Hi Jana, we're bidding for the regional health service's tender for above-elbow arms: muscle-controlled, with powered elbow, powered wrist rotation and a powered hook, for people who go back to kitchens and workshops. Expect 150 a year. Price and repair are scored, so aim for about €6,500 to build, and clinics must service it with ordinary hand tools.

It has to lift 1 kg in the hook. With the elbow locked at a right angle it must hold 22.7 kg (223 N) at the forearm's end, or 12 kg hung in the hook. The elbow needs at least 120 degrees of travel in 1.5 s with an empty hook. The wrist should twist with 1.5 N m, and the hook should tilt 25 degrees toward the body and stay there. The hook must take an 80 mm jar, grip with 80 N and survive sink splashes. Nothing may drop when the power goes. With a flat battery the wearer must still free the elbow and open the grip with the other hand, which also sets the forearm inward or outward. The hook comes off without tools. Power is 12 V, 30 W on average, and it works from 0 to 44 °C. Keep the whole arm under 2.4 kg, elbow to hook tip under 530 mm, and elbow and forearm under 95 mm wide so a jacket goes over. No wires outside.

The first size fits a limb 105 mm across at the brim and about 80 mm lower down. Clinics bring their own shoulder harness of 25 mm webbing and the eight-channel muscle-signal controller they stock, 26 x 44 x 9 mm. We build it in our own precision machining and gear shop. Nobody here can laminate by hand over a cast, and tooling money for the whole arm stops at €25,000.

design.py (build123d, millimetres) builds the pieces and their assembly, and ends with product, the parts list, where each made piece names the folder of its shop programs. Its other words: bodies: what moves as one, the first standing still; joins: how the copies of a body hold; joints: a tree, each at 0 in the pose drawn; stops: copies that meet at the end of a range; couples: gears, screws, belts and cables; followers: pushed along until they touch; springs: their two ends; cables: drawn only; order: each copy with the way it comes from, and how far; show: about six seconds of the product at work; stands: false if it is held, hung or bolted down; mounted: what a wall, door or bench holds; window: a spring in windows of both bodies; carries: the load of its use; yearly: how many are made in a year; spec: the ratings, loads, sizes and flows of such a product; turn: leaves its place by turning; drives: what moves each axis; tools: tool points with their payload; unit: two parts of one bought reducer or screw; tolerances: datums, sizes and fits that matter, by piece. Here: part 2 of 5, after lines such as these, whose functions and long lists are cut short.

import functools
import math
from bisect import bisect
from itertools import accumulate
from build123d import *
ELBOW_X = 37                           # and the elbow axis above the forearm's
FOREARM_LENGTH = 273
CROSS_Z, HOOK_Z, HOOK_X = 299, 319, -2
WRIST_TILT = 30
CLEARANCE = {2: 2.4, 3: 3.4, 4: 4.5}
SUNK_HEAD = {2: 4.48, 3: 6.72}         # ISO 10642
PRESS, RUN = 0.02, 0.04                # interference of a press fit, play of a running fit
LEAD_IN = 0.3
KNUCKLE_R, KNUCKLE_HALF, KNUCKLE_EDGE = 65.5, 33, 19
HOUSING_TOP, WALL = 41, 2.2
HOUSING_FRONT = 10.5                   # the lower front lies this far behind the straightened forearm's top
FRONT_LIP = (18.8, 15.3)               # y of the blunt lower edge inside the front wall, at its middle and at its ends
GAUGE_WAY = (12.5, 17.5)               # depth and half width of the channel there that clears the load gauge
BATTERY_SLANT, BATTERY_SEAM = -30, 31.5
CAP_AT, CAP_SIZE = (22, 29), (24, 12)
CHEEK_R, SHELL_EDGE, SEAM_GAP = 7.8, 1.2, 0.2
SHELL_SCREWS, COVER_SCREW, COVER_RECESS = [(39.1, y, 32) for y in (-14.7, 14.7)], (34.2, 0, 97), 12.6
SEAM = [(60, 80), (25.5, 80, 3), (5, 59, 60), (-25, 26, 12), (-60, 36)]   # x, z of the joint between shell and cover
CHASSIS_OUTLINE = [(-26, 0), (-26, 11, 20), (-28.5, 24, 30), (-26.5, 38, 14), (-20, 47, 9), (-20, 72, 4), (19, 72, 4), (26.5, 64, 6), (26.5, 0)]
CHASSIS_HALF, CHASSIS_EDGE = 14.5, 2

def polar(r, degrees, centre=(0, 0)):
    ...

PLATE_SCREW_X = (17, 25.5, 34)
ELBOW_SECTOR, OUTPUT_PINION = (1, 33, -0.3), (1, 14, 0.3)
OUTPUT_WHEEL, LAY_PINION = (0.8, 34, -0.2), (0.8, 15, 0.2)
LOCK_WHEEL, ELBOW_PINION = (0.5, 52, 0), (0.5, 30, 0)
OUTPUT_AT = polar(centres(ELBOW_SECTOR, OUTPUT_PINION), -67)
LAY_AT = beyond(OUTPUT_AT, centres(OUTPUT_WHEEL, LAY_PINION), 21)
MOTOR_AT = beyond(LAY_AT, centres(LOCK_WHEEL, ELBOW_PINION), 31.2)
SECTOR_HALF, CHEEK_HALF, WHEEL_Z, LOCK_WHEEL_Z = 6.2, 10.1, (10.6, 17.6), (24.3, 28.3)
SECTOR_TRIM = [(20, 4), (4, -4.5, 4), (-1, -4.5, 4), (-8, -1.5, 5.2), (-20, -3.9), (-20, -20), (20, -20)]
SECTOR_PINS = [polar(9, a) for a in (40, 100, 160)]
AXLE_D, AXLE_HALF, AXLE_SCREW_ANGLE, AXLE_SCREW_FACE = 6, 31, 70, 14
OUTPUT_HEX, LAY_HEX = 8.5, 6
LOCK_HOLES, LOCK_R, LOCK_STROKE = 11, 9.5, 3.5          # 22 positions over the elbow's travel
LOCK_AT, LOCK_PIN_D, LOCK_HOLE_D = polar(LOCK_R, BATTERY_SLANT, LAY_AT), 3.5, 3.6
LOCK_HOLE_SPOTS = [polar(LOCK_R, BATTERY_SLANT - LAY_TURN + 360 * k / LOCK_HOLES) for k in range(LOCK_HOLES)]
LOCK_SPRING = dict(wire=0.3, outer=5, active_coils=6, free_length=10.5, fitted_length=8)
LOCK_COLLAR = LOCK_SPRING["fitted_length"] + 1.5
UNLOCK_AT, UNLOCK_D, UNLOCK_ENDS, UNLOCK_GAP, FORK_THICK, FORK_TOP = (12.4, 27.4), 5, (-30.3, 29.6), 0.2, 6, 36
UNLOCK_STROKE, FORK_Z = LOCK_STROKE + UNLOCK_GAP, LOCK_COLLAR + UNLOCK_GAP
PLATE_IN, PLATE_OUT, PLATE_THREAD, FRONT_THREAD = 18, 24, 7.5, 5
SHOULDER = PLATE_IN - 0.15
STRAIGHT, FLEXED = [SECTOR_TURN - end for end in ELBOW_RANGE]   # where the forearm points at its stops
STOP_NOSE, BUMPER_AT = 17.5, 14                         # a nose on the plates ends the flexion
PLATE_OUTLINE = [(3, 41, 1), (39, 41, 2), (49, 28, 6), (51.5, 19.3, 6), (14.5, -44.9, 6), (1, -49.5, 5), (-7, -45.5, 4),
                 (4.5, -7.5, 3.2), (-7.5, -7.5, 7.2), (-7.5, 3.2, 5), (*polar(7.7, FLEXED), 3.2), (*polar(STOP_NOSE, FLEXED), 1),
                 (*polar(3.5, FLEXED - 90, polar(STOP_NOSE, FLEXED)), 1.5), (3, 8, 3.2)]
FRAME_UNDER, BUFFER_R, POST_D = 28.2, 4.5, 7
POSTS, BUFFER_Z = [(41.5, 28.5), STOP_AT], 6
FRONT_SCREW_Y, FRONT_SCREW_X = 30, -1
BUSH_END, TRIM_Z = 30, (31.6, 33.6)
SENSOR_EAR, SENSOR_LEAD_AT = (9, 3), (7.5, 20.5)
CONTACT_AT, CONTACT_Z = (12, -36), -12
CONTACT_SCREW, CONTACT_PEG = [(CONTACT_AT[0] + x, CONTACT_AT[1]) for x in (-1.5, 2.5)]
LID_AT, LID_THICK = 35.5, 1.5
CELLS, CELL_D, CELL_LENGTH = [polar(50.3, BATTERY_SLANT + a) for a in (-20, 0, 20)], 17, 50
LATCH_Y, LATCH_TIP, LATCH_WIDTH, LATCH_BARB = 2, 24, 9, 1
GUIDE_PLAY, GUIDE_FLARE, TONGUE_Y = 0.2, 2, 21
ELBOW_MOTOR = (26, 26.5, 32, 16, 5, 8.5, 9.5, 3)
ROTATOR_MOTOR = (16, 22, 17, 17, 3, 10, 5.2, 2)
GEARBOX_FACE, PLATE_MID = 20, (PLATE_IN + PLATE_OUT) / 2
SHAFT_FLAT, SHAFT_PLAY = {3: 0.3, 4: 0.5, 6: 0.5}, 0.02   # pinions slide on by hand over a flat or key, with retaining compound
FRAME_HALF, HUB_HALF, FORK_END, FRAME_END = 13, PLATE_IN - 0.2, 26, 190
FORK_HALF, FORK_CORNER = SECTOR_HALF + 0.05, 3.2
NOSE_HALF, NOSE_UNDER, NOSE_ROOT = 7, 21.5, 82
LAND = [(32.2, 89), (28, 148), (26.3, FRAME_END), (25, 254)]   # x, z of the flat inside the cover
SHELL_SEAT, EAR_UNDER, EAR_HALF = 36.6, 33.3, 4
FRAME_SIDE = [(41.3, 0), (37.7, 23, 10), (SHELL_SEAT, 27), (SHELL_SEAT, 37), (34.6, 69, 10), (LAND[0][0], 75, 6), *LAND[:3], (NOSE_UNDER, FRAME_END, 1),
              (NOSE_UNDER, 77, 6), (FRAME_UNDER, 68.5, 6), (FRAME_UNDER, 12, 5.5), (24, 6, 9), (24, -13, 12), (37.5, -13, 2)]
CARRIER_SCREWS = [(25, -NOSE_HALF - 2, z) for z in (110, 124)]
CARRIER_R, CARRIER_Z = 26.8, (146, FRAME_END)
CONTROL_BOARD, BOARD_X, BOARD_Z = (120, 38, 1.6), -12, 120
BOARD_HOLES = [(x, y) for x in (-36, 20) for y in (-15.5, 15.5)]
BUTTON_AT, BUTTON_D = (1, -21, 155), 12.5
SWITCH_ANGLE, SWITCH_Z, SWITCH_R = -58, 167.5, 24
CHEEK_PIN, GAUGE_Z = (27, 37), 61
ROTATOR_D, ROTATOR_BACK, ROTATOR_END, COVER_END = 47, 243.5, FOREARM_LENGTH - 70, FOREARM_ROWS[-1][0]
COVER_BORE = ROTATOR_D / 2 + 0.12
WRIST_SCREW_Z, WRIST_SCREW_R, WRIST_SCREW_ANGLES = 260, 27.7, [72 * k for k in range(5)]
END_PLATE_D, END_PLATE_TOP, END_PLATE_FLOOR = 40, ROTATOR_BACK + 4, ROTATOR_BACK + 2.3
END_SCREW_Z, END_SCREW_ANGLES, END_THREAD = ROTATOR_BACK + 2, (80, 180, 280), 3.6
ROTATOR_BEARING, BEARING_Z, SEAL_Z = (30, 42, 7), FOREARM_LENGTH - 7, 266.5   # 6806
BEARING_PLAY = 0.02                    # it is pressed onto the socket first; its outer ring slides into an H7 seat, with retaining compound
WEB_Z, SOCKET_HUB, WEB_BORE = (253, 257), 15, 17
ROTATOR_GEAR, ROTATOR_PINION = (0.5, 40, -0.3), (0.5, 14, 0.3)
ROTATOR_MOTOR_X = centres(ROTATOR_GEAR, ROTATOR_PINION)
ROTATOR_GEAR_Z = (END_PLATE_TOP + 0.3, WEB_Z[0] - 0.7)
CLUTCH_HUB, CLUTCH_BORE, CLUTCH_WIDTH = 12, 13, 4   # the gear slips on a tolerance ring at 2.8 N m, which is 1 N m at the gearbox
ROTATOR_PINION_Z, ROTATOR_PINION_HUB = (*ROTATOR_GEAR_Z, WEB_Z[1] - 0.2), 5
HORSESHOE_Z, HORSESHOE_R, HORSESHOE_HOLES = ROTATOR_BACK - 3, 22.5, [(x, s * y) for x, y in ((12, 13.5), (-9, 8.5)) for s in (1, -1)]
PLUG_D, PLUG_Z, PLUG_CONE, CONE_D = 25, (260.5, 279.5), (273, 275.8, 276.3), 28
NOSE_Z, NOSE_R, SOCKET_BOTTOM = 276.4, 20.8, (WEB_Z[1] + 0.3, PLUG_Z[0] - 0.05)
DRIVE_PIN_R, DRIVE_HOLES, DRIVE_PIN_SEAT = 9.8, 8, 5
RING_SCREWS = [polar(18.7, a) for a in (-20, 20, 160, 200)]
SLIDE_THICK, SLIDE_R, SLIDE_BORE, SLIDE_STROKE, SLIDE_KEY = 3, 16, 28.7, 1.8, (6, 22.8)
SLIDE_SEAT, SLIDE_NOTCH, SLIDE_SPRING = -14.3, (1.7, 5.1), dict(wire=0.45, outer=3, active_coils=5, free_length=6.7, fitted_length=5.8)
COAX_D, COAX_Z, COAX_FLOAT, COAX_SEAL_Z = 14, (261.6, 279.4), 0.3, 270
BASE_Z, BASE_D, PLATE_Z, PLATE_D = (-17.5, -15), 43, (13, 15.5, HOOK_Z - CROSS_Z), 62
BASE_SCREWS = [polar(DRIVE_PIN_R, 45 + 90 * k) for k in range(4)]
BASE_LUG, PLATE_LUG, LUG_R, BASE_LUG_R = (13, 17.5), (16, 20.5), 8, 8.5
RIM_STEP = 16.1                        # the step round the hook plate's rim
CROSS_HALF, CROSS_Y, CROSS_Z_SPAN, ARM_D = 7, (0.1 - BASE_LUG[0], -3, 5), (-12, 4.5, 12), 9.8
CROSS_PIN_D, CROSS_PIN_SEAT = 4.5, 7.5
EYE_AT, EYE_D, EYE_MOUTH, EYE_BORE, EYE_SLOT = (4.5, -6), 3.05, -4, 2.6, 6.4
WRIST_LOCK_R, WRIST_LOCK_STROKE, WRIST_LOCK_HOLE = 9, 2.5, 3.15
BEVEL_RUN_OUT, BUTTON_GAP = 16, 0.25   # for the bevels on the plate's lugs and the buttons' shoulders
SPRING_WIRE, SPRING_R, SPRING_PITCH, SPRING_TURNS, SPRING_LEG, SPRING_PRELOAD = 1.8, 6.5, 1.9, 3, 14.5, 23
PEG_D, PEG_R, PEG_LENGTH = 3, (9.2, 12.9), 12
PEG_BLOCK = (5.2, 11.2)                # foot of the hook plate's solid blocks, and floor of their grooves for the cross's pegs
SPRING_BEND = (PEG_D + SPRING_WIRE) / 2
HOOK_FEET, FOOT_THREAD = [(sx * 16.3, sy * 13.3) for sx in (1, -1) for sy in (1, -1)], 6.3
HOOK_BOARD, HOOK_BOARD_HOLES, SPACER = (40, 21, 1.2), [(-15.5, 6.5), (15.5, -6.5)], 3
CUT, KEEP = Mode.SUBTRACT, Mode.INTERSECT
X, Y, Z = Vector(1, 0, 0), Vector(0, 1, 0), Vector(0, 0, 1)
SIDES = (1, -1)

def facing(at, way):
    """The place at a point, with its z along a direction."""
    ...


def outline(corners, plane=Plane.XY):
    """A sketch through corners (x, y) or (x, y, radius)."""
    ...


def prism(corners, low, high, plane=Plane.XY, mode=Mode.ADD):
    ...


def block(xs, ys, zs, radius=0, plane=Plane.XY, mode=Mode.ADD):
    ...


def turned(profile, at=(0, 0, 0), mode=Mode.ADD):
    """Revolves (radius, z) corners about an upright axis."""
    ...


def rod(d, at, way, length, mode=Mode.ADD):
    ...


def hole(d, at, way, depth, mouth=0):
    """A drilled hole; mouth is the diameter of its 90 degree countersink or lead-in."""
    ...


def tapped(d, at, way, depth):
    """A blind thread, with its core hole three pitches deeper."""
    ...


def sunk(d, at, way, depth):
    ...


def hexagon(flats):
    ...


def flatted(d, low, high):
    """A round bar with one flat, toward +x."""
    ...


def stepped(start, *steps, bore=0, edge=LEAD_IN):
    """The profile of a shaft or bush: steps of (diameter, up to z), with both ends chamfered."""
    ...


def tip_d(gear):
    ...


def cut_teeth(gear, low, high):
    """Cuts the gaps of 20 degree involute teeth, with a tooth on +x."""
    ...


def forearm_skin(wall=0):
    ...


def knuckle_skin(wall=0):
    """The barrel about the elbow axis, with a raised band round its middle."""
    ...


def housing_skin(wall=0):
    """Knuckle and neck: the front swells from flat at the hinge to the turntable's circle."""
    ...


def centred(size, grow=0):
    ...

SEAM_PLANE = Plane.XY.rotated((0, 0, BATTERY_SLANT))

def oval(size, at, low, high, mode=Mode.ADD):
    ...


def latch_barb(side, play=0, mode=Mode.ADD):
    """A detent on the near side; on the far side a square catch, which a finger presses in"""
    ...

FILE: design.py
def make_elbow_housing():
    straight, (middle, ends), half = Plane.XY.rotated((0, 0, STRAIGHT)), FRONT_LIP, KNUCKLE_HALF - 3.5
    with BuildSketch(Plane.YZ) as lip:
        with BuildLine():
            ThreePointArc((ends, -half), (middle, 0), (ends, half))
            Polyline((ends, half), (0, half), (0, -half), (ends, -half))
        make_face()
    with BuildPart() as room:
        add(housing_skin(WALL))
        block((51, 80), (0, HOUSING_FRONT + 1.6), (-40, 40), plane=straight, mode=CUT)
        block((51, 80), (0, GAUGE_WAY[0] + 1.6), (-GAUGE_WAY[1] - 1.6, GAUGE_WAY[1] + 1.6), plane=straight, mode=CUT)
        for side in SIDES:
            for edge in SIDES:   # flared rails for the battery's arms
                rail = [(LATCH_TIP - 2, 0), (LATCH_TIP + 6, 0), (LATCH_TIP + 18, 2 * GUIDE_FLARE), (LATCH_TIP + 18, 6), (LATCH_TIP - 2, 2)]
                prism([(x, LATCH_Y + edge * (LATCH_WIDTH / 2 + GUIDE_PLAY + y)) for x, y in rail], *sorted((side * 28.9, side * KNUCKLE_HALF)), mode=CUT)
            hole(32, (0, 0, side * half), side * Z, 5)
            hole(17, (*OUTPUT_AT, side * BUSH_END), side * Z, 5)
            hole(8, (PLATE_OUTLINE[0][0], FRONT_SCREW_Y, side * PLATE_MID), -X, 12)
        hole(11, (*CAP_AT, 26), Z, 6)
    with BuildPart() as housing:
        add(housing_skin())
        add(room.part, mode=CUT)
        block((BATTERY_SEAM - 0.15, 90), (-90, 90), (-40, 40), plane=SEAM_PLANE, mode=CUT)
        block((1, 90), (-90, HOUSING_FRONT), (-40, 40), plane=straight, mode=CUT)
        block((45, 90), (0, GAUGE_WAY[0]), (-GAUGE_WAY[1], GAUGE_WAY[1]), plane=straight, mode=CUT)
        prism([(-80, 22), (-5, 22), (4, 11.5), (9, 3.5, 6), (10, -5), (-80, -30)], -half, half, mode=CUT)   # room for the forearm's tongue
        extrude(lip.sketch, 4, both=True, mode=CUT)
        prism([(-80, 22), (-5, 22), (2, 14), (2, 4.7), (4.5, 3.5, 3), (4.5, -5), (-80, -30)], -40, 40, mode=CUT)
        for side in SIDES:
            hole(25, (0, 0, side * KNUCKLE_HALF), -side * Z, 2.1, 29)
            hole(13.3, (*OUTPUT_AT, side * TRIM_Z[0]), side * Z, 3)
            hole(CLEARANCE[3], (*OUTPUT_AT, side * TRIM_Z[0]), -side * Z, 3)
            sunk(2, (FRONT_SCREW_X, FRONT_SCREW_Y, side * PLATE_MID), X, 6)
            hole(4.8, (FRONT_SCREW_X, FRONT_SCREW_Y, side * PLATE_MID), -X, 8)
            latch_barb(side, 0.15, CUT)
        block((LATCH_TIP - 1, LATCH_TIP + 7.15), (LATCH_Y - 4.8, LATCH_Y + 4.8), (-KNUCKLE_HALF, WALL - KNUCKLE_HALF), mode=CUT)
        hole(13.5, (LATCH_TIP + 3, LATCH_Y, -KNUCKLE_HALF), Z, 1.1, 15.7)
        oval([s + 0.6 for s in CAP_SIZE], CAP_AT, KNUCKLE_HALF - 0.8, KNUCKLE_HALF + 1, CUT)
        hole(7.2, (*CAP_AT, KNUCKLE_HALF - 0.8), -Z, 8, 7.8)
        hole(8.3, (*CAP_AT, KNUCKLE_HALF - 2.1), -Z, 1)
        hole(6.8, (*UNLOCK_AT, -KNUCKLE_HALF), Z, 3)
    return housing.part


def make_oval_button():
    """It caps the socket for the computer lead."""
    with BuildPart() as cap:
        oval(CAP_SIZE, (0, 0), 0, 3)
        fillet(cap.edges().sort_by(Axis.Z)[-1], 1.4)
        turned([(0, 0), (3.65, 0), (3.65, -1.3), (4, -1.3), (4, -1.6), (3.4, -2.2), (0, -2.2)])
        for z, rim in ((3, 3.2), (2.2, 6)):
            with BuildSketch(Plane.XY.offset(z)):
                Ellipse(*[(s - rim) / 2 for s in CAP_SIZE])
        loft(mode=CUT)
        turned([(0, 2.1), (2, 2.1), (1.2, 2.8, 1), (0, 2.8)])
    return cap.part


def make_battery_case():
    with BuildPart() as room:
        add(knuckle_skin(WALL))
        for side in SIDES:
            block((LID_AT + LID_THICK, 70), (-70, 70), (side * 17, side * 18.5), plane=SEAM_PLANE, mode=CUT)   # cradles
        for at in CELLS:
            rod(CELL_D + 0.2, (*at, -20), Z, 40)
            block((-25, 0), (-CELL_D / 2 - 0.6, CELL_D / 2 + 0.6), (-20, 20), plane=Plane(Pos(at) * SEAM_PLANE.location))
    with BuildPart() as case:
        add(knuckle_skin())
        add(room.part, mode=CUT)
        block((BATTERY_SEAM + 0.15, 90), (-90, 90), (-40, 40), plane=SEAM_PLANE, mode=KEEP)
        inner = KNUCKLE_HALF - WALL - 0.2
        for side in SIDES:
            ys = (LATCH_Y - LATCH_WIDTH / 2, LATCH_Y + LATCH_WIDTH / 2)
            prism([(x, side * (inner - t)) for x, t in ((LATCH_TIP, 0), (LATCH_TIP, 1), (41, 1.6), (45, 1.6), (45, 0))], -ys[1], -ys[0], Plane.XZ)
            block((41, 45), ys, (side * inner, side * (inner + 1)))
            latch_barb(side)
        for angle in (-63, -60, -57):   # thumb grip
            rod(2, (*polar(KNUCKLE_R + 1, angle), -7), Z, 14, CUT)
    return case.part


def outside_lid(*profile):
    with BuildPart() as guide:
        prism(*profile)
        block((LID_AT + 0.5, 90), (-90, 90), (-40, 40), plane=SEAM_PLANE, mode=CUT)
    return guide.part


def make_battery_lid():
    x, y = CONTACT_AT
    with BuildPart() as lid:
        add(knuckle_skin(WALL + 0.1))
        block((LID_AT, LID_AT + LID_THICK), (-70, 70), (-40, 40), plane=SEAM_PLANE, mode=KEEP)
        for side in SIDES:
            block((30, 50), (LATCH_Y - 5, LATCH_Y + 5), (side * 28.4, side * 33), mode=CUT)
        prism([(x + 8, y - 2), (x + 9.5, y - 1), (x + 12.3, y + 4), (x + 8, y + 4)], CONTACT_Z - 6, CONTACT_Z + 6)
        for edge in SIDES:   # jaws find the socket before the pins do
            jaw = [(x - 4, 1.6), (x, 0), (x + 14, 0), (x + 14, 2.6), (x - 4, 2.6)]
            add(outside_lid([(u, y + edge * (3.5 + GUIDE_PLAY + v)) for u, v in jaw], CONTACT_Z - 3.5, CONTACT_Z + 4.5))
        for low, tip in ((y - 7.3, x - 5), (TONGUE_Y, 45)):   # and tongues centre the pack between the drive plates
            half = PLATE_IN - GUIDE_PLAY
            tongue = [(tip, half - GUIDE_FLARE), (tip + 3.5, half), (tip + 15, half), (tip + 15, -half), (tip + 3.5, -half), (tip, GUIDE_FLARE - half)]
            add(outside_lid(tongue, -low - 1.6, -low, Plane.XZ))
        block((x, x + 8), (y - 3.7, y + 3.7), (CONTACT_Z - 6.2, CONTACT_Z + 6.2), mode=CUT)
        hole(5.6, (x + 7, y + 0.4, CONTACT_Z), X, 8)
    return lid.part


# ======================================================================= elbow drive
def motor_screws(motor, centre=(0, 0), start=90):
    return [polar(motor[6], start + 360 * k / motor[7], centre) for k in range(motor[7])]


def drive_plate(side):
    """What both plates of the drive frame share."""
    inner, outer, middle = side * PLATE_IN, side * PLATE_OUT, side * PLATE_MID
    prism(PLATE_OUTLINE, min(inner, outer), max(inner, outer))
    for d, at in ((10, (0, 0)), (11, OUTPUT_AT), (10 if side > 0 else 6, LAY_AT), (UNLOCK_D, UNLOCK_AT)):
        hole(d, (*at, inner), side * Z, 6, d + 2 * LEAD_IN)
    for at in POSTS:
        hole(5, (*at, inner), side * Z, 2.5)
        sunk(3, (*at, outer), -side * Z, 6)
    for x in PLATE_SCREW_X:
        tapped(3, (x, HOUSING_TOP, middle), -Y, PLATE_THREAD)
    tapped(2, (PLATE_OUTLINE[0][0], FRONT_SCREW_Y, middle), X, FRONT_THREAD)


def make_motor_plate():
    with BuildPart() as plate:
        drive_plate(1)
        hole(ELBOW_MOTOR[0] + 0.1, (*MOTOR_AT, PLATE_IN), Z, GEARBOX_FACE - PLATE_IN)
        hole(9, (*MOTOR_AT, PLATE_IN), Z, 6)
        hole(LOCK_PIN_D, (*LOCK_AT, PLATE_IN), Z, 6)
        hole(4, (*CAP_AT, PLATE_IN), Z, 6)
        hole(3, (*UNLOCK_AT, PLATE_MID), Y, HOUSING_TOP - UNLOCK_AT[1])
        for at in motor_screws(ELBOW_MOTOR, MOTOR_AT):
            sunk(2, (*at, PLATE_OUT), -Z, 6)
    return plate.part


def make_sensor_plate():
    with BuildPart() as plate:
        drive_plate(-1)
        hole(ELBOW_MOTOR[2] + 0.6, (*MOTOR_AT, -PLATE_IN), -Z, 4.7)
        hole(22, (*MOTOR_AT, -PLATE_IN), -Z, 6)
        hole(4, (*SENSOR_LEAD_AT, -PLATE_IN), -Z, 6)
        for at in (LOCK_AT, CONTACT_SCREW):
            sunk(2, (*at, -PLATE_OUT), Z, 6)
        hole(2, (*SENSOR_EAR, -PLATE_OUT), Z, 6)
        hole(1.5, (*CONTACT_PEG, -PLATE_OUT), Z, 6)
    return plate.part


def make_post():
    grooves = [s for z in (-BUFFER_Z, BUFFER_Z) for s in ((POST_D, z - 1.1), (5, z + 1.1))]
    with BuildPart() as post:
        turned(stepped(-PLATE_IN - 2, (5 - RUN, -PLATE_IN), *grooves, (POST_D, PLATE_IN), (5 - RUN, PLATE_IN + 2)))
        for side in SIDES:
            tapped(3, (0, 0, side * (PLATE_IN + 2)), -side * Z, 7)
    return post.part


def make_output_bush():
    with BuildPart() as bush:
        turned(stepped(PLATE_IN, (11 + PRESS, PLATE_OUT), (12, BUSH_END)))
        hole(8, (0, 0, PLATE_IN), Z, 7, 8 + 2 * LEAD_IN)
        hole(3, (0, 0, BUSH_END), -Z, 6)
    return bush.part


def make_trim_ring():
    with BuildPart() as ring:
        turned([(0, TRIM_Z[0]), (6.5, TRIM_Z[0]), (6.5, TRIM_Z[1], 0.8), (0, TRIM_Z[1])])
        hole(3.6, (0, 0, TRIM_Z[1]), -Z, 3, SUNK_HEAD[3])
    return ring.part


def elbow_axle_blank():
    with BuildPart() as blank:
        turned(stepped(-AXLE_HALF, (AXLE_D - RUN, AXLE_HALF)))
        for side in SIDES:
            tapped(4, (0, 0, side * AXLE_HALF), -side * Z, AXLE_HALF - CHEEK_PIN[0] + 1.2)
    return blank.part


AXLE_FLAT = AXLE_D / 2 - SHAFT_FLAT[AXLE_D]


def make_elbow_axle():
    """A flat on the far end drives the angle sensor."""
    with BuildPart() as axle:
        add(elbow_axle_blank())
        block((AXLE_FLAT, AXLE_D), (-AXLE_D, AXLE_D), (-AXLE_HALF, -PLATE_OUT), mode=CUT)
    return axle.part


def gear_blank(gear, low, high, bore):
    with BuildPart() as blank:
        turned(stepped(low, (tip_d(gear), high), bore=bore, edge=0.2))
    return blank.part


def hub_pinion_blank(gear, zs, hub, motor):
    """Teeth from z = 0, and beyond them the hub that runs in the outer bearing."""
    with BuildPart() as blank:
        turned(stepped(0, (tip_d(gear), abs(zs[1] - zs[0])), (hub - RUN, abs(zs[2] - zs[0])), bore=motor[4] - 2 * SHAFT_FLAT[motor[4]], edge=0.2))
    return blank.part


def hub_pinion(gear, zs, hub, motor):
    with BuildPart() as pinion:
        add(hub_pinion_blank(gear, zs, hub, motor))
        cut_teeth(gear, 0, abs(zs[1] - zs[0]))
        add(flatted(motor[4], 0, abs(zs[2] - zs[0])), mode=CUT)
    return pinion.part


def elbow_sector_blank():
    return gear_blank(ELBOW_SECTOR, -SECTOR_HALF, SECTOR_HALF, AXLE_D)


def elbow_sector_body():
    with BuildPart() as body:
        add(elbow_sector_blank())
        prism(SECTOR_TRIM, -SECTOR_HALF, SECTOR_HALF, mode=CUT)
        for at in SECTOR_PINS:
            hole(4, (*at, SECTOR_HALF), -Z, 2 * SECTOR_HALF, 4 + 2 * LEAD_IN)
    return body.part


def make_elbow_sector():
    with BuildPart() as sector:
        add(elbow_sector_body())
        cut_teeth(ELBOW_SECTOR, -SECTOR_HALF, SECTOR_HALF)
    return sector.part


def output_shaft_blank():
    half, end = SECTOR_HALF - 0.3, PLATE_OUT + 0.3
    with BuildPart() as blank:
        turned(stepped(-end, (8 - RUN, -SHOULDER), (10, -half), (tip_d(OUTPUT_PINION), half), (11, WHEEL_Z[0]), (9.6, SHOULDER), (8 - RUN, end)))
    return blank.part


def mill_hexagon(flats, low, high):
    """Six flats on a shaft."""
    extrude(outline([(-12, -12), (12, -12), (12, 12), (-12, 12)], Plane.XY.offset(low)) - outline(hexagon(flats), Plane.XY.offset(low)),
            high - low, dir=Z, mode=CUT)


def make_output_shaft():
    with BuildPart() as shaft:
        add(output_shaft_blank())
        cut_teeth(OUTPUT_PINION, -SECTOR_HALF, SECTOR_HALF)
        mill_hexagon(OUTPUT_HEX + PRESS, WHEEL_Z[0], PLATE_IN)
    return shaft.part


def output_wheel_blank():
    return gear_blank(OUTPUT_WHEEL, *WHEEL_Z, OUTPUT_HEX - 0.5)


def make_output_wheel():
    with BuildPart() as wheel:
        add(output_wheel_blank())
        cut_teeth(OUTPUT_WHEEL, *WHEEL_Z)
        prism(hexagon(OUTPUT_HEX), *WHEEL_Z, mode=CUT)
    return wheel.part


def lay_shaft_blank():
    with BuildPart() as blank:
        turned(stepped(-PLATE_OUT, (4 - RUN, -SHOULDER), (6, WHEEL_Z[0]), (tip_d(LAY_PINION), SHOULDER), (8 - RUN, LOCK_WHEEL_Z[0]), (6.8, LOCK_WHEEL_Z[1])))
    return blank.part


def make_lay_shaft():
    with BuildPart() as shaft:
        add(lay_shaft_blank())
        cut_teeth(LAY_PINION, WHEEL_Z[0], PLATE_IN)
        mill_hexagon(LAY_HEX + PRESS, *LOCK_WHEEL_Z)
    return shaft.part


def lock_wheel_blank():
    return gear_blank(LOCK_WHEEL, *LOCK_WHEEL_Z, LAY_HEX - 0.5)


def make_lock_wheel():
    with BuildPart() as wheel:
        add(lock_wheel_blank())
        cut_teeth(LOCK_WHEEL, *LOCK_WHEEL_Z)
        prism(hexagon(LAY_HEX), *LOCK_WHEEL_Z, mode=CUT)
        for at in LOCK_HOLE_SPOTS:
            hole(LOCK_HOLE_D, (*at, LOCK_WHEEL_Z[0]), Z, 5)
    return wheel.part


def elbow_pinion_blank():
    return gear_blank(ELBOW_PINION, *LOCK_WHEEL_Z, ELBOW_MOTOR[4])


PINION_KEY = (2, 3.5)   # DIN 6885: width, and the keyway's floor from the axis


def make_elbow_pinion():
    with BuildPart() as pinion:
        add(elbow_pinion_blank())
        cut_teeth(ELBOW_PINION, *LOCK_WHEEL_Z)
        block((0, PINION_KEY[1]), (-PINION_KEY[0] / 2, PINION_KEY[0] / 2), LOCK_WHEEL_Z, mode=CUT)
    return pinion.part


def make_lock_pin():
    seat = LOCK_SPRING["fitted_length"]
    with BuildPart() as pin:
        turned(stepped(seat, (7, LOCK_COLLAR), (4.6, PLATE_IN), (LOCK_PIN_D - RUN, PLATE_OUT + LOCK_STROKE)))
        tapped(2, (0, 0, seat), Z, 4.5)
    return pin.part


FORK_SCREW = facing((*UNLOCK_AT, (FORK_Z + PLATE_IN) / 2), Y)


def make_unlock_fork():
    """It reaches round the gearbox to the lock pin's collar; the post keeps it from turning."""
    (x, y), hub = UNLOCK_AT, 4.5
    toe = [(*polar(v, BATTERY_SLANT + 90, polar(u, BATTERY_SLANT, LOCK_AT)), r) for u, v, r in ((5, -5, 2), (0, -5, 0.5), (0, 20, 1))]
    with BuildPart() as fork:
        prism([(x, FORK_TOP), (47.5, FORK_TOP, 7), (47.5, 25.5, 3), (44.2, 22.8, 3.2), (44.2, 7, 8), *toe, (33, 22), (33, 31, 3.2), (x, 31)], FORK_Z, FORK_Z + FORK_THICK)
        block((x - hub, x + hub), (y - hub, FORK_TOP), (FORK_Z, PLATE_IN), 3)
        prism([(x, 31), (x, y), (x + hub, y), (x + hub, 31, 2.6), (x + 10, 31), (x + 10, 32), (x, 32)], FORK_Z, FORK_Z + FORK_THICK)
        hole(ELBOW_MOTOR[0] + 1.2, (*MOTOR_AT, FORK_Z), Z, FORK_THICK)
        hole(5.2, (*LOCK_AT, FORK_Z), Z, FORK_THICK)
        hole(POST_D + 0.2, (*POSTS[0], FORK_Z), Z, FORK_THICK)
        hole(UNLOCK_D, (x, y, PLATE_IN), -Z, 10, UNLOCK_D + 2 * LEAD_IN)
        hole(3, FORK_SCREW.position, Y, FORK_TOP - y)
    return fork.part


def detent_grooves(r, *places):
    return [c for z in places for c in ((r, z - 0.8), (r - 0.45, z - 0.35), (r - 0.45, z + 0.35), (r, z + 0.8))]


def make_unlock_rod():
    """A ball plunger rests in one of its two grooves; a clip ends the pull."""
    (far, near), r, clip = UNLOCK_ENDS, (UNLOCK_D - RUN) / 2, PLATE_OUT + UNLOCK_STROKE
    profile = stepped(far, (2 * r, clip), (3.2, clip + 0.7), (2 * r, near))
    with BuildPart() as slide:
        turned(profile[:2] + detent_grooves(r, PLATE_MID, PLATE_MID + UNLOCK_STROKE) + profile[2:])
        tapped(3, (0, 0, far), Z, 7)
    return slide.part


def coil(spring):
    with BuildPart() as tube:
        rod(spring["outer"], (0, 0, 0), Z, spring["fitted_length"])
        hole(spring["outer"] - 2 * spring["wire"], (0, 0, 0), Z, spring["fitted_length"])
    return tube.part


def make_lock_spring():
    return coil(LOCK_SPRING)


# ======================================================================= forearm
SECTOR_PLACE = Plane((ELBOW_X, 0, 0), x_dir=Z, z_dir=-Y).location   # the sector's frame in the forearm's
AXLE_SCREW = SECTOR_PLACE * Rot(0, 0, AXLE_SCREW_ANGLE) * Pos(0, 0, -(SECTOR_HALF + FRAME_HALF) / 2) * Rot(0, 90, 0)
BOARD_PLACE = Plane((BOARD_X, 0, BOARD_Z), x_dir=Z, z_dir=X).location
SWITCH_PLACE = Pos(0, 0, SWITCH_Z) * Rot(0, 0, SWITCH_ANGLE) * Pos(SWITCH_R, 0, 0) * Rot(0, 90, 0)
WRIST_SCREWS = [Pos(0, 0, WRIST_SCREW_Z) * Rot(0, 0, a) * Rot(0, 90, 0) for a in WRIST_SCREW_ANGLES]


def make_forearm_frame():
    """A fork for the sector, a wing for the flexion stop, two ears for the shell, and a nose on which the cover bears."""
    ear = SHELL_SCREWS[0][2]
    with BuildPart() as frame:
        prism(FRAME_SIDE, -FRAME_HALF, FRAME_HALF, Plane.XZ)
        block((10, 50), (-20, -CHEEK_HALF), (-20, ear + EAR_HALF + 11), mode=CUT)   # the output wheel's way
        for side in SIDES:
            block((10, 50), (side * NOSE_HALF, side * 20), (NOSE_ROOT, FRAME_END + 1), mode=CUT)
        block((EAR_UNDER, SHELL_SEAT), (-HUB_HALF, HUB_HALF), (ear - EAR_HALF, ear + EAR_HALF))
        block((EAR_UNDER, SHELL_SEAT), (0, PLATE_OUT), (BUMPER_AT - 3.5, ear - EAR_HALF))
        hole(2.8, (ELBOW_X, PLATE_MID, BUMPER_AT), -X, 5)
        rod(9.4, (ELBOW_X, -HUB_HALF, 0), Y, 2 * HUB_HALF)
        block((-FORK_HALF, FORK_HALF), (-30, FORK_END), (10, 50), FORK_CORNER, Plane.YZ, CUT)
        hole(AXLE_D, (ELBOW_X, -HUB_HALF, 0), Y, 2 * HUB_HALF, AXLE_D + 2 * LEAD_IN)
        for at in SECTOR_PINS:
            hole(4 - PRESS, (SECTOR_PLACE * Pos(*at, CHEEK_HALF)).position, Y, 30, 4 + 2 * LEAD_IN)
        screw = Plane(AXLE_SCREW)
        hole(3, screw.origin, screw.z_dir, AXLE_SCREW_FACE + 1)
        for at in SHELL_SCREWS:
            hole(3, at, -X, 15)
        hole(4, COVER_SCREW, -X, 15)
        for at in CARRIER_SCREWS:
            hole(3, at, Y, 20)
    return frame.part


def ahead_of_seam(shift, mode):
    prism([*[(x, z + shift, *r) for x, z, *r in SEAM], (-60, 300), (60, 300)], -50, 50, Plane.XZ, mode)


def make_rear_shell():
    edge = ELBOW_X + CHEEK_R * math.sqrt(2)
    with BuildPart() as lip:   # it carries the cover
        add(forearm_skin(WALL + 0.25))
        ahead_of_seam(8, CUT)
        ahead_of_seam(-2, KEEP)
    with BuildPart() as room:
        add(forearm_skin(WALL))
        ahead_of_seam(-4, CUT)
    with BuildPart() as shell:
        add(forearm_skin())
        prism([(edge + 20, 20), (edge - 70, -70), (90, -70)], -50, 50, Plane.XZ, CUT)
        fillet(shell.faces().filter_by(Plane((0, 0, 0), z_dir=X - Z)).edges(), SHELL_EDGE)
        ahead_of_seam(-SEAM_GAP, CUT)
        add(lip.part)
        add(room.part, mode=CUT)
        add(forearm_skin(WALL + 1.6), mode=CUT)
        for side in SIDES:
            block(sorted((side * (PLATE_IN - 0.5), side * (AXLE_HALF + 0.3))), (-20, 10.5), (30, 50), 3, Plane.YZ, CUT)
            block(sorted((side * (PLATE_IN - 0.5), side * (PLATE_OUT + 0.5))), (0, STOP_NOSE + 1), (30, 50), 1.5, Plane.YZ, CUT)
            block(sorted((side * FRAME_HALF, side * PLATE_OUT)), (-20, 1.5), (30, 50), 1, Plane.YZ, CUT)   # the leads' way
        hole(4.15, (ELBOW_X, -45, 0), Y, 90)
        for x, y, z in SHELL_SCREWS:
            rod(9, (SHELL_SEAT, y, z), X, 2)
            sunk(3, (x, y, z), -X, 5)
            hole(7, (x, y, z), X, 3)
    return shell.part


def cut_land(play=0):
    prism([*[(x - play, z) for x, z in LAND], (40, LAND[-1][1]), (40, LAND[0][1])], -25, 25, Plane.XZ, CUT)


@functools.cache
def cover_room():
    """It is flat where it lies on the frame, and narrows to the seat of the rotator."""
    with BuildPart() as room:
        add(forearm_skin(WALL))
        turned([(40, 205), (COVER_BORE + 0.15, WRIST_SCREW_Z - 5), (COVER_BORE, COVER_END + 2), (40, COVER_END + 2)], mode=CUT)
        cut_land()
    return room.part


def seal_lead_in():
    return Solid.make_cone(COVER_BORE - 0.2, COVER_BORE + 0.5, 2, Plane.XY.offset(COVER_END - 2))


SWITCH_WINDOW = (8.4, 13.6)


def make_forearm_cover():
    with BuildPart() as cover:
        add(forearm_skin())
        add(cover_room(), mode=CUT)
        ahead_of_seam(SEAM_GAP, KEEP)
        add(seal_lead_in(), mode=CUT)
        hole(COVER_RECESS, COVER_SCREW, X, 5)
        hole(CLEARANCE[4], COVER_SCREW, -X, 5)
        hole(BUTTON_D, BUTTON_AT, -Y, 15)
        block(*centred(SWITCH_WINDOW), (0, 10), 1.6, Plane(SWITCH_PLACE), CUT)
        for place in map(Plane, WRIST_SCREWS):
            hole(CLEARANCE[3], place.offset(WRIST_SCREW_R + 0.5).origin, -place.z_dir, 6, SUNK_HEAD[3] + 1)
    return cover.part


def make_board_carrier():
    """Its channel takes the frame's nose; its front flange centres the cover."""
    start, end = CARRIER_Z
    board, switch = Plane(BOARD_PLACE), Plane(SWITCH_PLACE)
    tail, (_, side_wall, first) = BOARD_Z - CONTROL_BOARD[0] / 2, CARRIER_SCREWS[0]
    with BuildPart() as flange:
        turned([(17, end - 4), (30, end - 4), (30, end), (17, end)])
        add(forearm_skin(WALL + 0.25), mode=KEEP)
    with BuildPart() as carrier:
        turned([(CARRIER_R - 1.6, start), (30, start), (30, end - 2), (CARRIER_R - 1.6, end - 2)])
        block((BOARD_X - 5.6, BOARD_X - 4), (-21, 21), (tail, start + 6))
        for side in SIDES:
            block((BOARD_X - 5.6, BOARD_X + 3), (side * 19.5, side * 21), (tail, start + 6))
            block((BOARD_X - 2, BOARD_X), (side * 17, side * 24), (start + 10, end - 10))
            block((BOARD_X - 5, BOARD_X), (side * 17.5, side * 20), (tail, tail + 3))
        rod(15, Vector(BUTTON_AT) + Y * 3, -Y, 10)
        block((-5.5, 5.5), (-8.2, 8.2), (-5, 4), 1, switch)
        turned([(0, tail), (29, tail), (29, 120), (CARRIER_R, start - 4), (CARRIER_R, end), (0, end)], mode=KEEP)
        add(flange.part)
        block((NOSE_UNDER - 2, 32), (side_wall, -side_wall), (first - 6, end))
        cut_land(0.5)
        block((NOSE_UNDER, 40), (-NOSE_HALF, NOSE_HALF + 0.3), (90, end + 1), mode=CUT)
        hole(BUTTON_D, BUTTON_AT, -Y, 10)
        hole(8.2, BUTTON_AT, Y, 5)
        block((-3.6, 3.6), (-6.3, 6.3), (-3.5, 6), plane=switch, mode=CUT)
        block((-2, 2), (-5, 5), (-6, 0), plane=switch, mode=CUT)
        for at in CARRIER_SCREWS:
            hole(CLEARANCE[3], at, Y, 5)
        for at in BOARD_HOLES:
            rod(5.5, board.from_local_coords(at), -X, 5.6)
            hole(1.7, board.from_local_coords(at), -X, 7)
        block((-28, 12), (-11, 11), (-7, 0), 5, board, CUT)
    return carrier.part


def make_control_board():
    with BuildPart() as board:
        block(*centred(CONTROL_BOARD), (0, CONTROL_BOARD[2]), 2)
        for at in BOARD_HOLES:
            hole(2.4, at, Z, 2)
    return board.part


# ======================================================================= wrist rotator
END_SCREWS = [Pos(0, 0, END_SCREW_Z) * Rot(0, 0, a) * Rot(0, 90, 0) for a in END_SCREW_ANGLES]
END_SCREW_SEAT = ROTATOR_D / 2 - 0.2

def rotator_body_blank():
    r, seat, back, top, bore = ROTATOR_D / 2, (ROTATOR_BEARING[1] + BEARING_PLAY) / 2, ROTATOR_BACK - 1, FOREARM_LENGTH, END_PLATE_D / 2
    with BuildPart() as blank:
        turned([(r - 1.7, back), (r - 0.4, back), (r, back + 0.4), (r, SEAL_Z - 1.1),
                (r - 1.05, SEAL_Z - 1.1), (r - 1.05, SEAL_Z + 1.1), (r, SEAL_Z + 1.1), (r, COVER_END), (26.8, COVER_END), (26.8, top, 2),
                (seat + LEAD_IN, top), (seat, top - LEAD_IN), (seat, BEARING_Z), (19.3, BEARING_Z), (17.5, BEARING_Z - 2.5), (17.5, WEB_Z[1]),
                (WEB_BORE / 2, WEB_Z[1]), (WEB_BORE / 2, WEB_Z[0] + LEAD_IN), (WEB_BORE / 2 + LEAD_IN, WEB_Z[0]), (bore - 0.6, WEB_Z[0]),
                (bore - 0.6, END_PLATE_TOP), (bore, END_PLATE_TOP), (bore, ROTATOR_BACK + 0.4), (bore + LEAD_IN, ROTATOR_BACK + 0.1),
                (r - 1.7, ROTATOR_BACK + 0.1)])
    return blank.part


def make_rotator_body():
    with BuildPart() as body:
        add(rotator_body_blank())
        hole(7, (ROTATOR_MOTOR_X, 0, WEB_Z[0]), Z, WEB_Z[1] - WEB_Z[0], 7 + 2 * LEAD_IN)
        for place in map(Plane, WRIST_SCREWS):
            hole(3, place.offset(25).origin, -place.z_dir, 10)
        for place in map(Plane, END_SCREWS):
            hole(CLEARANCE[2], place.offset(ROTATOR_D / 2 + 0.1).origin, -place.z_dir, 5, SUNK_HEAD[2] + 0.6)
    return body.part


def make_rotator_bush():
    """The socket's rear bearing; its flange takes a pull on the hook."""
    with BuildPart() as bush:
        turned(stepped(ROTATOR_GEAR_Z[1] + 0.1, (19.6, WEB_Z[0]), (WEB_BORE + 2 * PRESS, WEB_Z[1]), bore=SOCKET_HUB + PRESS, edge=0.2))
    return bush.part


def end_plate_blank():
    with BuildPart() as blank:
        turned(stepped(ROTATOR_BACK, (END_PLATE_D - RUN, END_PLATE_TOP)))
        hole(5, (0, 0, ROTATOR_BACK), Z, 6)
    return blank.part


def make_end_plate():
    with BuildPart() as plate:
        add(end_plate_blank())
        add(Pos(0, 0, END_PLATE_FLOOR) * make_ring(8, 15.4, 3), mode=CUT)
        hole(4.2, (ROTATOR_MOTOR_X, 0, ROTATOR_BACK), Z, 6)
        for at in motor_screws(ROTATOR_MOTOR, (ROTATOR_MOTOR_X, 0)):
            sunk(2, (*at, END_PLATE_TOP), -Z, 5)
        for at in HORSESHOE_HOLES:
            hole(2, (*at, ROTATOR_BACK), Z, 6)
        for place in map(Plane, END_SCREWS):
            tapped(2, place.offset(END_PLATE_D / 2).origin, -place.z_dir, END_THREAD)
    return plate.part


def wrist_socket_blank():
    gear, (under, floor), top, r = ROTATOR_GEAR_Z[0], SOCKET_BOTTOM, FOREARM_LENGTH, PLUG_D / 2
    pilot, seat = ROTATOR_BEARING[0] - 2 * LEAD_IN, ROTATOR_BEARING[0] + PRESS / 2
    with BuildPart() as blank:
        turned(stepped(END_PLATE_FLOOR + 0.3, (CLUTCH_HUB, gear - 0.9), (11.4, gear), (CLUTCH_HUB, gear + CLUTCH_WIDTH), (CLUTCH_BORE - RUN, ROTATOR_GEAR_Z[1]),
                       (SOCKET_HUB - RUN, under), (pilot, BEARING_Z), (seat, top), (33, top + 0.5), (2 * NOSE_R, NOSE_Z)))
        turned([(0, BEARING_Z - 1), (pilot / 2, BEARING_Z - 1), (seat / 2, BEARING_Z), (0, BEARING_Z)])   # the bearing's lead-in
        turned([(0, floor), (r, floor), (r, PLUG_CONE[0] - 0.6), (CONE_D / 2 + 0.2, PLUG_CONE[1] - 0.2), (CONE_D / 2 + 0.2, NOSE_Z), (0, NOSE_Z)], mode=CUT)
        hole(9, (0, 0, floor), -Z, 20)
    return blank.part


def make_wrist_socket():
    with BuildPart() as socket:
        add(wrist_socket_blank())
        for k in range(DRIVE_HOLES):
            hole(3.1, (*polar(DRIVE_PIN_R, 360 * k / DRIVE_HOLES), SOCKET_BOTTOM[1]), -Z, 4)
        for at in RING_SCREWS:
            hole(2, (*at, NOSE_Z), -Z, 3)
    return socket.part


def rotator_gear_blank():
    return gear_blank(ROTATOR_GEAR, *ROTATOR_GEAR_Z, CLUTCH_BORE)


def make_rotator_gear():
    with BuildPart() as gear:
        add(rotator_gear_blank())
        cut_teeth(ROTATOR_GEAR, *ROTATOR_GEAR_Z)
    return gear.part


def make_rotator_pinion():
    return hub_pinion(ROTATOR_PINION, ROTATOR_PINION_Z, ROTATOR_PINION_HUB, ROTATOR_MOTOR)


def make_rotator_board():
    """The horseshoe that carries the harness sockets."""
    with BuildPart() as board:
        rod(2 * HORSESHOE_R, (0, 0, 0), Z, 1)
        block((-7, 40), (-9.8, 9.8), (0, 1), 9, mode=CUT)
        fillet(board.edges().filter_by(Axis.Z).group_by(Axis.X)[-1], 2)
        for at in HORSESHOE_HOLES:
            hole(2.4, at, Z, 1)
    return board.part


def make_motor_cap():
    seat = HORSESHOE_Z - 1
    with BuildPart() as cap:
        block((-7, ROTATOR_MOTOR_X + 9.9), (-9.9, 9.9), (ROTATOR_END, seat), 9.8)
        fillet(cap.edges().group_by(Axis.Z)[0], 1.5)
        for x, y in HORSESHOE_HOLES:
            rod(5.5, (x, y, seat), -Z, 1.6)
            prism([(x - 2.7, y), (x + 2.7, y + 0.1), (x + 7, y / 3), (x, y / 3)], seat - 1.6, seat)
        block((-5.8, ROTATOR_MOTOR_X + 8.75), (-8.75, 8.75), (ROTATOR_END + 1.2, seat), 8.7, mode=CUT)
        block((-9, -3), (-3.5, 3.5), (seat - 15, seat), mode=CUT)
        hole(2.5, (ROTATOR_MOTOR_X - 2, 0, ROTATOR_END), Z, 3)
        for at in HORSESHOE_HOLES:
            hole(CLEARANCE[2], (*at, seat), -Z, 2)
    return cap.part


def wrist_plug_blank():
    (low, top), (foot, crest, catch), r, bore = PLUG_Z, PLUG_CONE, (PLUG_D - RUN) / 2, COAX_D / 2 + COAX_FLOAT
    with BuildPart() as blank:
        turned([(5.5, low), (r - 0.8, low), (r, low + 1), (r, foot), (CONE_D / 2, crest), (CONE_D / 2, catch), (r, catch), (r, top),
                (bore + 0.4, top), (bore, top - 1), (bore, COAX_Z[0] - 0.1), (5.5, COAX_Z[0] - 0.1)])
    return blank.part


def make_wrist_plug():
    with BuildPart() as plug:
        add(wrist_plug_blank())
        for at in BASE_SCREWS:
            tapped(3, (*at, PLUG_Z[1]), -Z, FOOT_THREAD)
        for side in SIDES:
            hole(3 - PRESS, (side * DRIVE_PIN_R, 0, PLUG_Z[0]), Z, DRIVE_PIN_SEAT + 1)
    return plug.part


RING_TOP = CROSS_Z + BASE_Z[0] - 0.2
OPPOSED = [Rot(0, 0, 0), Rot(0, 0, 180)]


def lock_ring_blank():
    low, skirt, bore = FOREARM_LENGTH + 0.4, NOSE_R + 0.03, CONE_D / 2 + 0.1
    with BuildPart() as blank:
        turned([(skirt, low), (22.1, low), (22.5, low + 0.4), (22.5, low + 3.6), (22.1, low + 3.6), (21.5, RING_TOP), (bore + 0.5, RING_TOP),
                (bore, RING_TOP - 0.5), (bore, NOSE_Z), (skirt, NOSE_Z)])
    return blank.part


def make_lock_ring():
    pocket, seat = (FOREARM_LENGTH, NOSE_Z + SLIDE_THICK + 0.1), SLIDE_SEAT - SLIDE_SPRING["fitted_length"]
    r, key, wall = SLIDE_R + 0.1, SLIDE_KEY[0] + 0.1, SLIDE_NOTCH[1]
    with BuildPart() as ring:
        add(lock_ring_blank())
        block((-r, r), (-SLIDE_R - SLIDE_STROKE, SLIDE_R + SLIDE_STROKE), pocket, SLIDE_R - 0.1, mode=CUT)
        for plane in map(Plane, OPPOSED):
            block((-0.1, key), (0, 25), pocket, plane=plane, mode=CUT)
            block((0, wall), (seat, 0), pocket, plane=plane, mode=CUT)
            block((-2, wall + 1.1), (seat, seat + 2.2), pocket, 1.05, plane, CUT)
        for at in RING_SCREWS:
            sunk(2, (*at, RING_TOP), -Z, RING_TOP - NOSE_Z)
    return ring.part


def make_wrist_latch():
    """Half a ring, with a key at one end and its catch at the other. Only a pinch on both keys, to below the ring's face, frees the plug."""
    (width, end), (tail, wall) = SLIDE_KEY, SLIDE_NOTCH
    with BuildPart() as latch:
        block((-SLIDE_R, SLIDE_R), (-SLIDE_R, SLIDE_R + SLIDE_STROKE), (0, SLIDE_THICK), SLIDE_R - 0.1)
        block((-20, 0.1), (-20, 20), (0, SLIDE_THICK), mode=CUT)
        block((0.1, width), (0, end), (0, SLIDE_THICK), 1.5)
        block((0.1, tail), (-SLIDE_R - 2, 0), (0, SLIDE_THICK), 0.5)
        hole(SLIDE_BORE, (0, SLIDE_STROKE, 0), Z, SLIDE_THICK)
        block((tail, wall), (-20, SLIDE_SEAT), (0, SLIDE_THICK), mode=CUT)
    return latch.part


def make_latch_spring():
    return coil(SLIDE_SPRING)


# ======================================================================= flexing wrist
@functools.cache
def spring_path():
    """A leg, the coil and a leg; the legs cross and lie side by side along +x."""
    helix = Edge.make_helix(SPRING_PITCH, SPRING_PITCH * SPRING_TURNS, SPRING_R, (0, 0, SPRING_WIRE / 2))
    heel, knee = helix @ 0 + (X - helix % 0) * SPRING_BEND, helix @ 1 + (X + helix % 1) * SPRING_BEND
    leg, arcs = X * (SPRING_LEG - heel.X), 8 * SPRING_TURNS
    path = [Edge.make_line(heel + leg, heel)]
    for point in [helix @ (k / arcs) for k in range(arcs + 1)] + [knee]:
        path.append(Edge.make_tangent_arc(path[-1] @ 1, path[-1] % 1, point))
    return path + [Edge.make_line(knee, knee + (path[-1] % 1) * leg.length)]


SPRING_PLACE = Plane(Y * (CROSS_Y[2] + 0.3), x_dir=-Z, z_dir=Y).location
PEG_START = PLATE_LUG[0] - 1.5 - PEG_LENGTH
PEGS = [facing((0, BASE_LUG[0] - 0.5, -PEG_R[0]), -Y), *(facing((s * PEG_START, 0, PEG_R[0]), X * s) for s in SIDES), facing((0, BASE_LUG[1], -PEG_R[1]), -Y)]


def make_wrist_spring():
    leg = spring_path()[0]
    with BuildPart() as spring:
        with BuildSketch(Plane(leg @ 0, z_dir=leg % 0)):
            Circle(SPRING_WIRE / 2)
        sweep(path=Wire(spring_path()))
    return spring.part


def tilt_radius(along_axle, face):
    """So far from an axle of the cross, a piece meets at full tilt a face that lies so far from the centre."""
    tilt = math.radians(WRIST_TILT)
    return (face - along_axle * math.sin(tilt)) / math.cos(tilt)


def tilt_bevel(profile, plane, axle):
    """Sweeps a profile round an axle through the wrist's tilt each way, and runs it out straight at both ends."""
    ends = [outline(profile, plane).face().rotate(axle, side * WRIST_TILT) for side in SIDES]
    with BuildPart() as bevel:
        revolve(ends[1], axle, 2 * WRIST_TILT)
        for side, end in zip(SIDES, ends):
            extrude(end, BEVEL_RUN_OUT, dir=axle.direction.cross(end.center()).normalized() * side)
    return bevel.part


def wrist_base_blank():
    (under, face), boss, top = BASE_Z, PLUG_Z[1] - CROSS_Z, BASE_LUG_R + 0.3
    with BuildPart() as blank:
        turned([(0, boss), (13.4, boss), (13.9, boss + 0.5), (13.9, under), (BASE_D / 2, under, 0.5), (BASE_D / 2, face, 1), (20, face), (20, top), (0, top)])
    return blank.part


def make_wrist_base():
    r, face = BASE_LUG_R, BASE_Z[1]
    with BuildPart() as base:
        add(wrist_base_blank())
        hole(50, (0, 0, face), Z, 30)
        for side in SIDES:
            prism([(-r, face), (r, face), (r, r, r - 0.1), (-r, r, r - 0.1)], *sorted(side * y for y in BASE_LUG), Plane.XZ)
        for side in SIDES:
            hole(7, (0, side * BASE_LUG[1], 0), -side * Y, 5, 7 + 2 * LEAD_IN)
        hole(WRIST_LOCK_HOLE, (0, -20, -WRIST_LOCK_R), Y, 40)
        hole(PEG_D - PRESS, (0, BASE_LUG[1], -PEG_R[1]), -Y, 5)
        hole(9, (0, 0, face), -Z, 5, 12)
        for at in BASE_SCREWS:
            sunk(3, (*at, face), -Z, 5)
    return base.part


def make_wrist_cross():
    x, (near, step, far), (keel, deck, top) = CROSS_HALF, CROSS_Y, CROSS_Z_SPAN
    with BuildPart() as cross:
        prism([(-x, deck), (x, deck), (x, keel, 4), (-x, keel, 4)], -far, -near, Plane.XZ)
        prism([(-x, top, 1), (x, top, 1), (x, 0), (-x, 0)], -far, -step, Plane.XZ)
        block((-x, x), (EYE_AT[1] - EYE_SLOT / 2, EYE_AT[1] + EYE_SLOT / 2), (keel, EYE_MOUTH), mode=CUT)   # the lead bends close to the axes
        rod(ARM_D, (0, far, 0), Y, -near - far)
        rod(ARM_D, (0.1 - PLATE_LUG[0], 0, 0), X, 2 * PLATE_LUG[0] - 0.2)
        hole(5, (0, near, 0), Y, 30, 5 + 2 * LEAD_IN)
        for side in SIDES:
            hole(CROSS_PIN_D, (side * (PLATE_LUG[0] - 0.1), 0, 0), -side * X, CROSS_PIN_SEAT + 1, CROSS_PIN_D + 0.3)
        for angle in (-WRIST_TILT, 0, WRIST_TILT):
            across, down = polar(WRIST_LOCK_R, angle - 90)
            hole(WRIST_LOCK_HOLE, (across, near, down), Y, 4, WRIST_LOCK_HOLE + 2 * LEAD_IN)
        hole(EYE_D, (*EYE_AT, deck), -Z, 10)
        hole(3, (0, 0, top), -Z, top)
        hole(PEG_D - PRESS, (-x, 0, PEG_R[0]), X, 2 * x)
        hole(PEG_D - PRESS, (0, far, -PEG_R[0]), -Y, 5.5)
    return cross.part


def make_cross_pin():
    """Pressed in up to its shoulder; the thread draws it out."""
    with BuildPart() as pin:
        turned(stepped(PLATE_LUG[0] - 0.1 - CROSS_PIN_SEAT, (CROSS_PIN_D + PRESS, PLATE_LUG[0] - 0.1), (5 - RUN, PLATE_LUG[1])))
        tapped(2, (0, 0, PLATE_LUG[1]), -Z, 3)
    return pin.part


AXLE_ENDS = (-BASE_LUG[1] - WRIST_LOCK_STROKE, BASE_LUG[1])


def make_wrist_axle():
    """It slides with the lock buttons; a ball plunger rests in one of its two grooves."""
    r, profile = 2.5 - RUN / 2, stepped(AXLE_ENDS[0], (5 - RUN, AXLE_ENDS[1]))
    with BuildPart() as axle:
        turned(profile[:2] + detent_grooves(r, -WRIST_LOCK_STROKE, 0) + profile[2:])
        for end, way in zip(AXLE_ENDS, (Z, -Z)):
            tapped(3, (0, 0, end), way, 6)
    return axle.part


BUTTON_SEAT, BUTTON_PIN_DEPTH, BUTTON_HIGH, BUTTON_EDGE = 3.2, 3.2, 5.5, 2.6


def make_lock_button():
    """Its shoulders slope away under the hook plate."""
    foot, crest = [(tilt_radius(z - AXLE_ENDS[0], PLATE_Z[1] - BUTTON_GAP), z) for z in (-1, BUTTON_HIGH + 0.1)]
    with BuildPart() as button:
        with BuildSketch() as lens:
            with BuildLine():
                for crown in (4.4, -11.6):
                    ThreePointArc((-14.5, -3.6), (0, crown), (14.5, -3.6))
            make_face()
            fillet(lens.vertices(), 3.6)
        extrude(amount=BUTTON_HIGH, dir=Z)
        fillet(button.edges().group_by(Axis.Z)[-1], BUTTON_EDGE)
        add(tilt_bevel([foot, (*crest, BUTTON_EDGE), (1, crest[1]), (1, BUTTON_HIGH + 1), (foot[0], BUTTON_HIGH + 1)], Plane.YZ, Axis.Z), mode=CUT)
        hole(CLEARANCE[3], (0, 0, 0), Z, 6)
        hole(6.4, (0, 0, BUTTON_SEAT), Z, 3)
        hole(3.1, (0, -WRIST_LOCK_R, 0), Z, BUTTON_PIN_DEPTH)
    return button.part


def hook_plate_blank():
    rim, _, top = PLATE_Z
    r, tip = PLATE_D / 2, -LUG_R - 0.3
    with BuildPart() as blank:
        turned([(0, tip), (23, tip), (23, rim), (r - 1.2, rim, 1.5), (r - 1.2, RIM_STEP), (r, RIM_STEP, 0.8), (r, top, 1), (0, top)])
    return blank.part


def make_hook_plate():
    """Two solid blocks straddle the cross's pegs, which fixes the side bend; the lugs' bevels meet the base at full flexion."""
    (_, dish, top), (foot, floor), groove = PLATE_Z, PEG_BLOCK, (PEG_D + RUN) / 2
    inner, outer = [(x, -tilt_radius(x, -BASE_Z[1])) for x in (PLATE_LUG[0] - 1, PLATE_LUG[1] + 1)]
    with BuildPart() as room:
        rod(54.6, (0, 0, dish), -Z, 30)
        for side in SIDES:
            prism([(-LUG_R, dish), (LUG_R, dish), (LUG_R, -LUG_R, LUG_R - 0.1), (-LUG_R, -LUG_R, LUG_R - 0.1)],
                  *sorted(side * x for x in PLATE_LUG), Plane.YZ, CUT)
            block((side * (CROSS_HALF + 0.3), side * PLATE_LUG[0]), (-LUG_R, LUG_R), (foot, dish), mode=CUT)   # the blocks, grooved for the pegs
            block((side * (CROSS_HALF - 2), side * (PLATE_LUG[0] - 0.3)), (-groove, groove), (foot, floor), PEG_D / 2)
    with BuildPart() as plate:
        add(hook_plate_blank())
        add(room.part, mode=CUT)
        for side in SIDES:
            add(tilt_bevel([(side * x, z) for x, z in (inner, outer, (outer[0], inner[1]))], Plane.XZ, Axis.X), mode=CUT)
            hole(7, (side * PLATE_LUG[1], 0, 0), -side * X, 5, 7 + 2 * LEAD_IN)
        hole(4, (*EYE_AT, dish), Z, 6)
        for at in HOOK_FEET:
            sunk(3, (*at, dish), Z, 6)
        for y, x in HOOK_BOARD_HOLES:
            tapped(2, (HOOK_X - x, y, top), -Z, top - dish)
    return plate.part


# ======================================================================= hook
GEAR_FRAME = Plane.YZ.location


def chassis_slab(low, high, side):
    """The hook's outline, rounded toward that side, with two feet under the cover."""
    with BuildPart() as slab:
        prism(CHASSIS_OUTLINE, low, high)
        fillet([e for e in slab.edges().group_by(Axis.Z)[-(side > 0)] if e.center().Y > 0.1], CHASSIS_EDGE)
        for z, x in (f for f in HOOK_FEET if f[0] * side > 0):
            block((x - 3, x + 3), (0, 9), (side * CHASSIS_HALF, z - HOOK_X + side * 3))
    return slab.part


def tap_feet(side):
    for z, x in (f for f in HOOK_FEET if f[0] * side > 0):
        tapped(3, (x, 0, z - HOOK_X), Y, FOOT_THREAD)
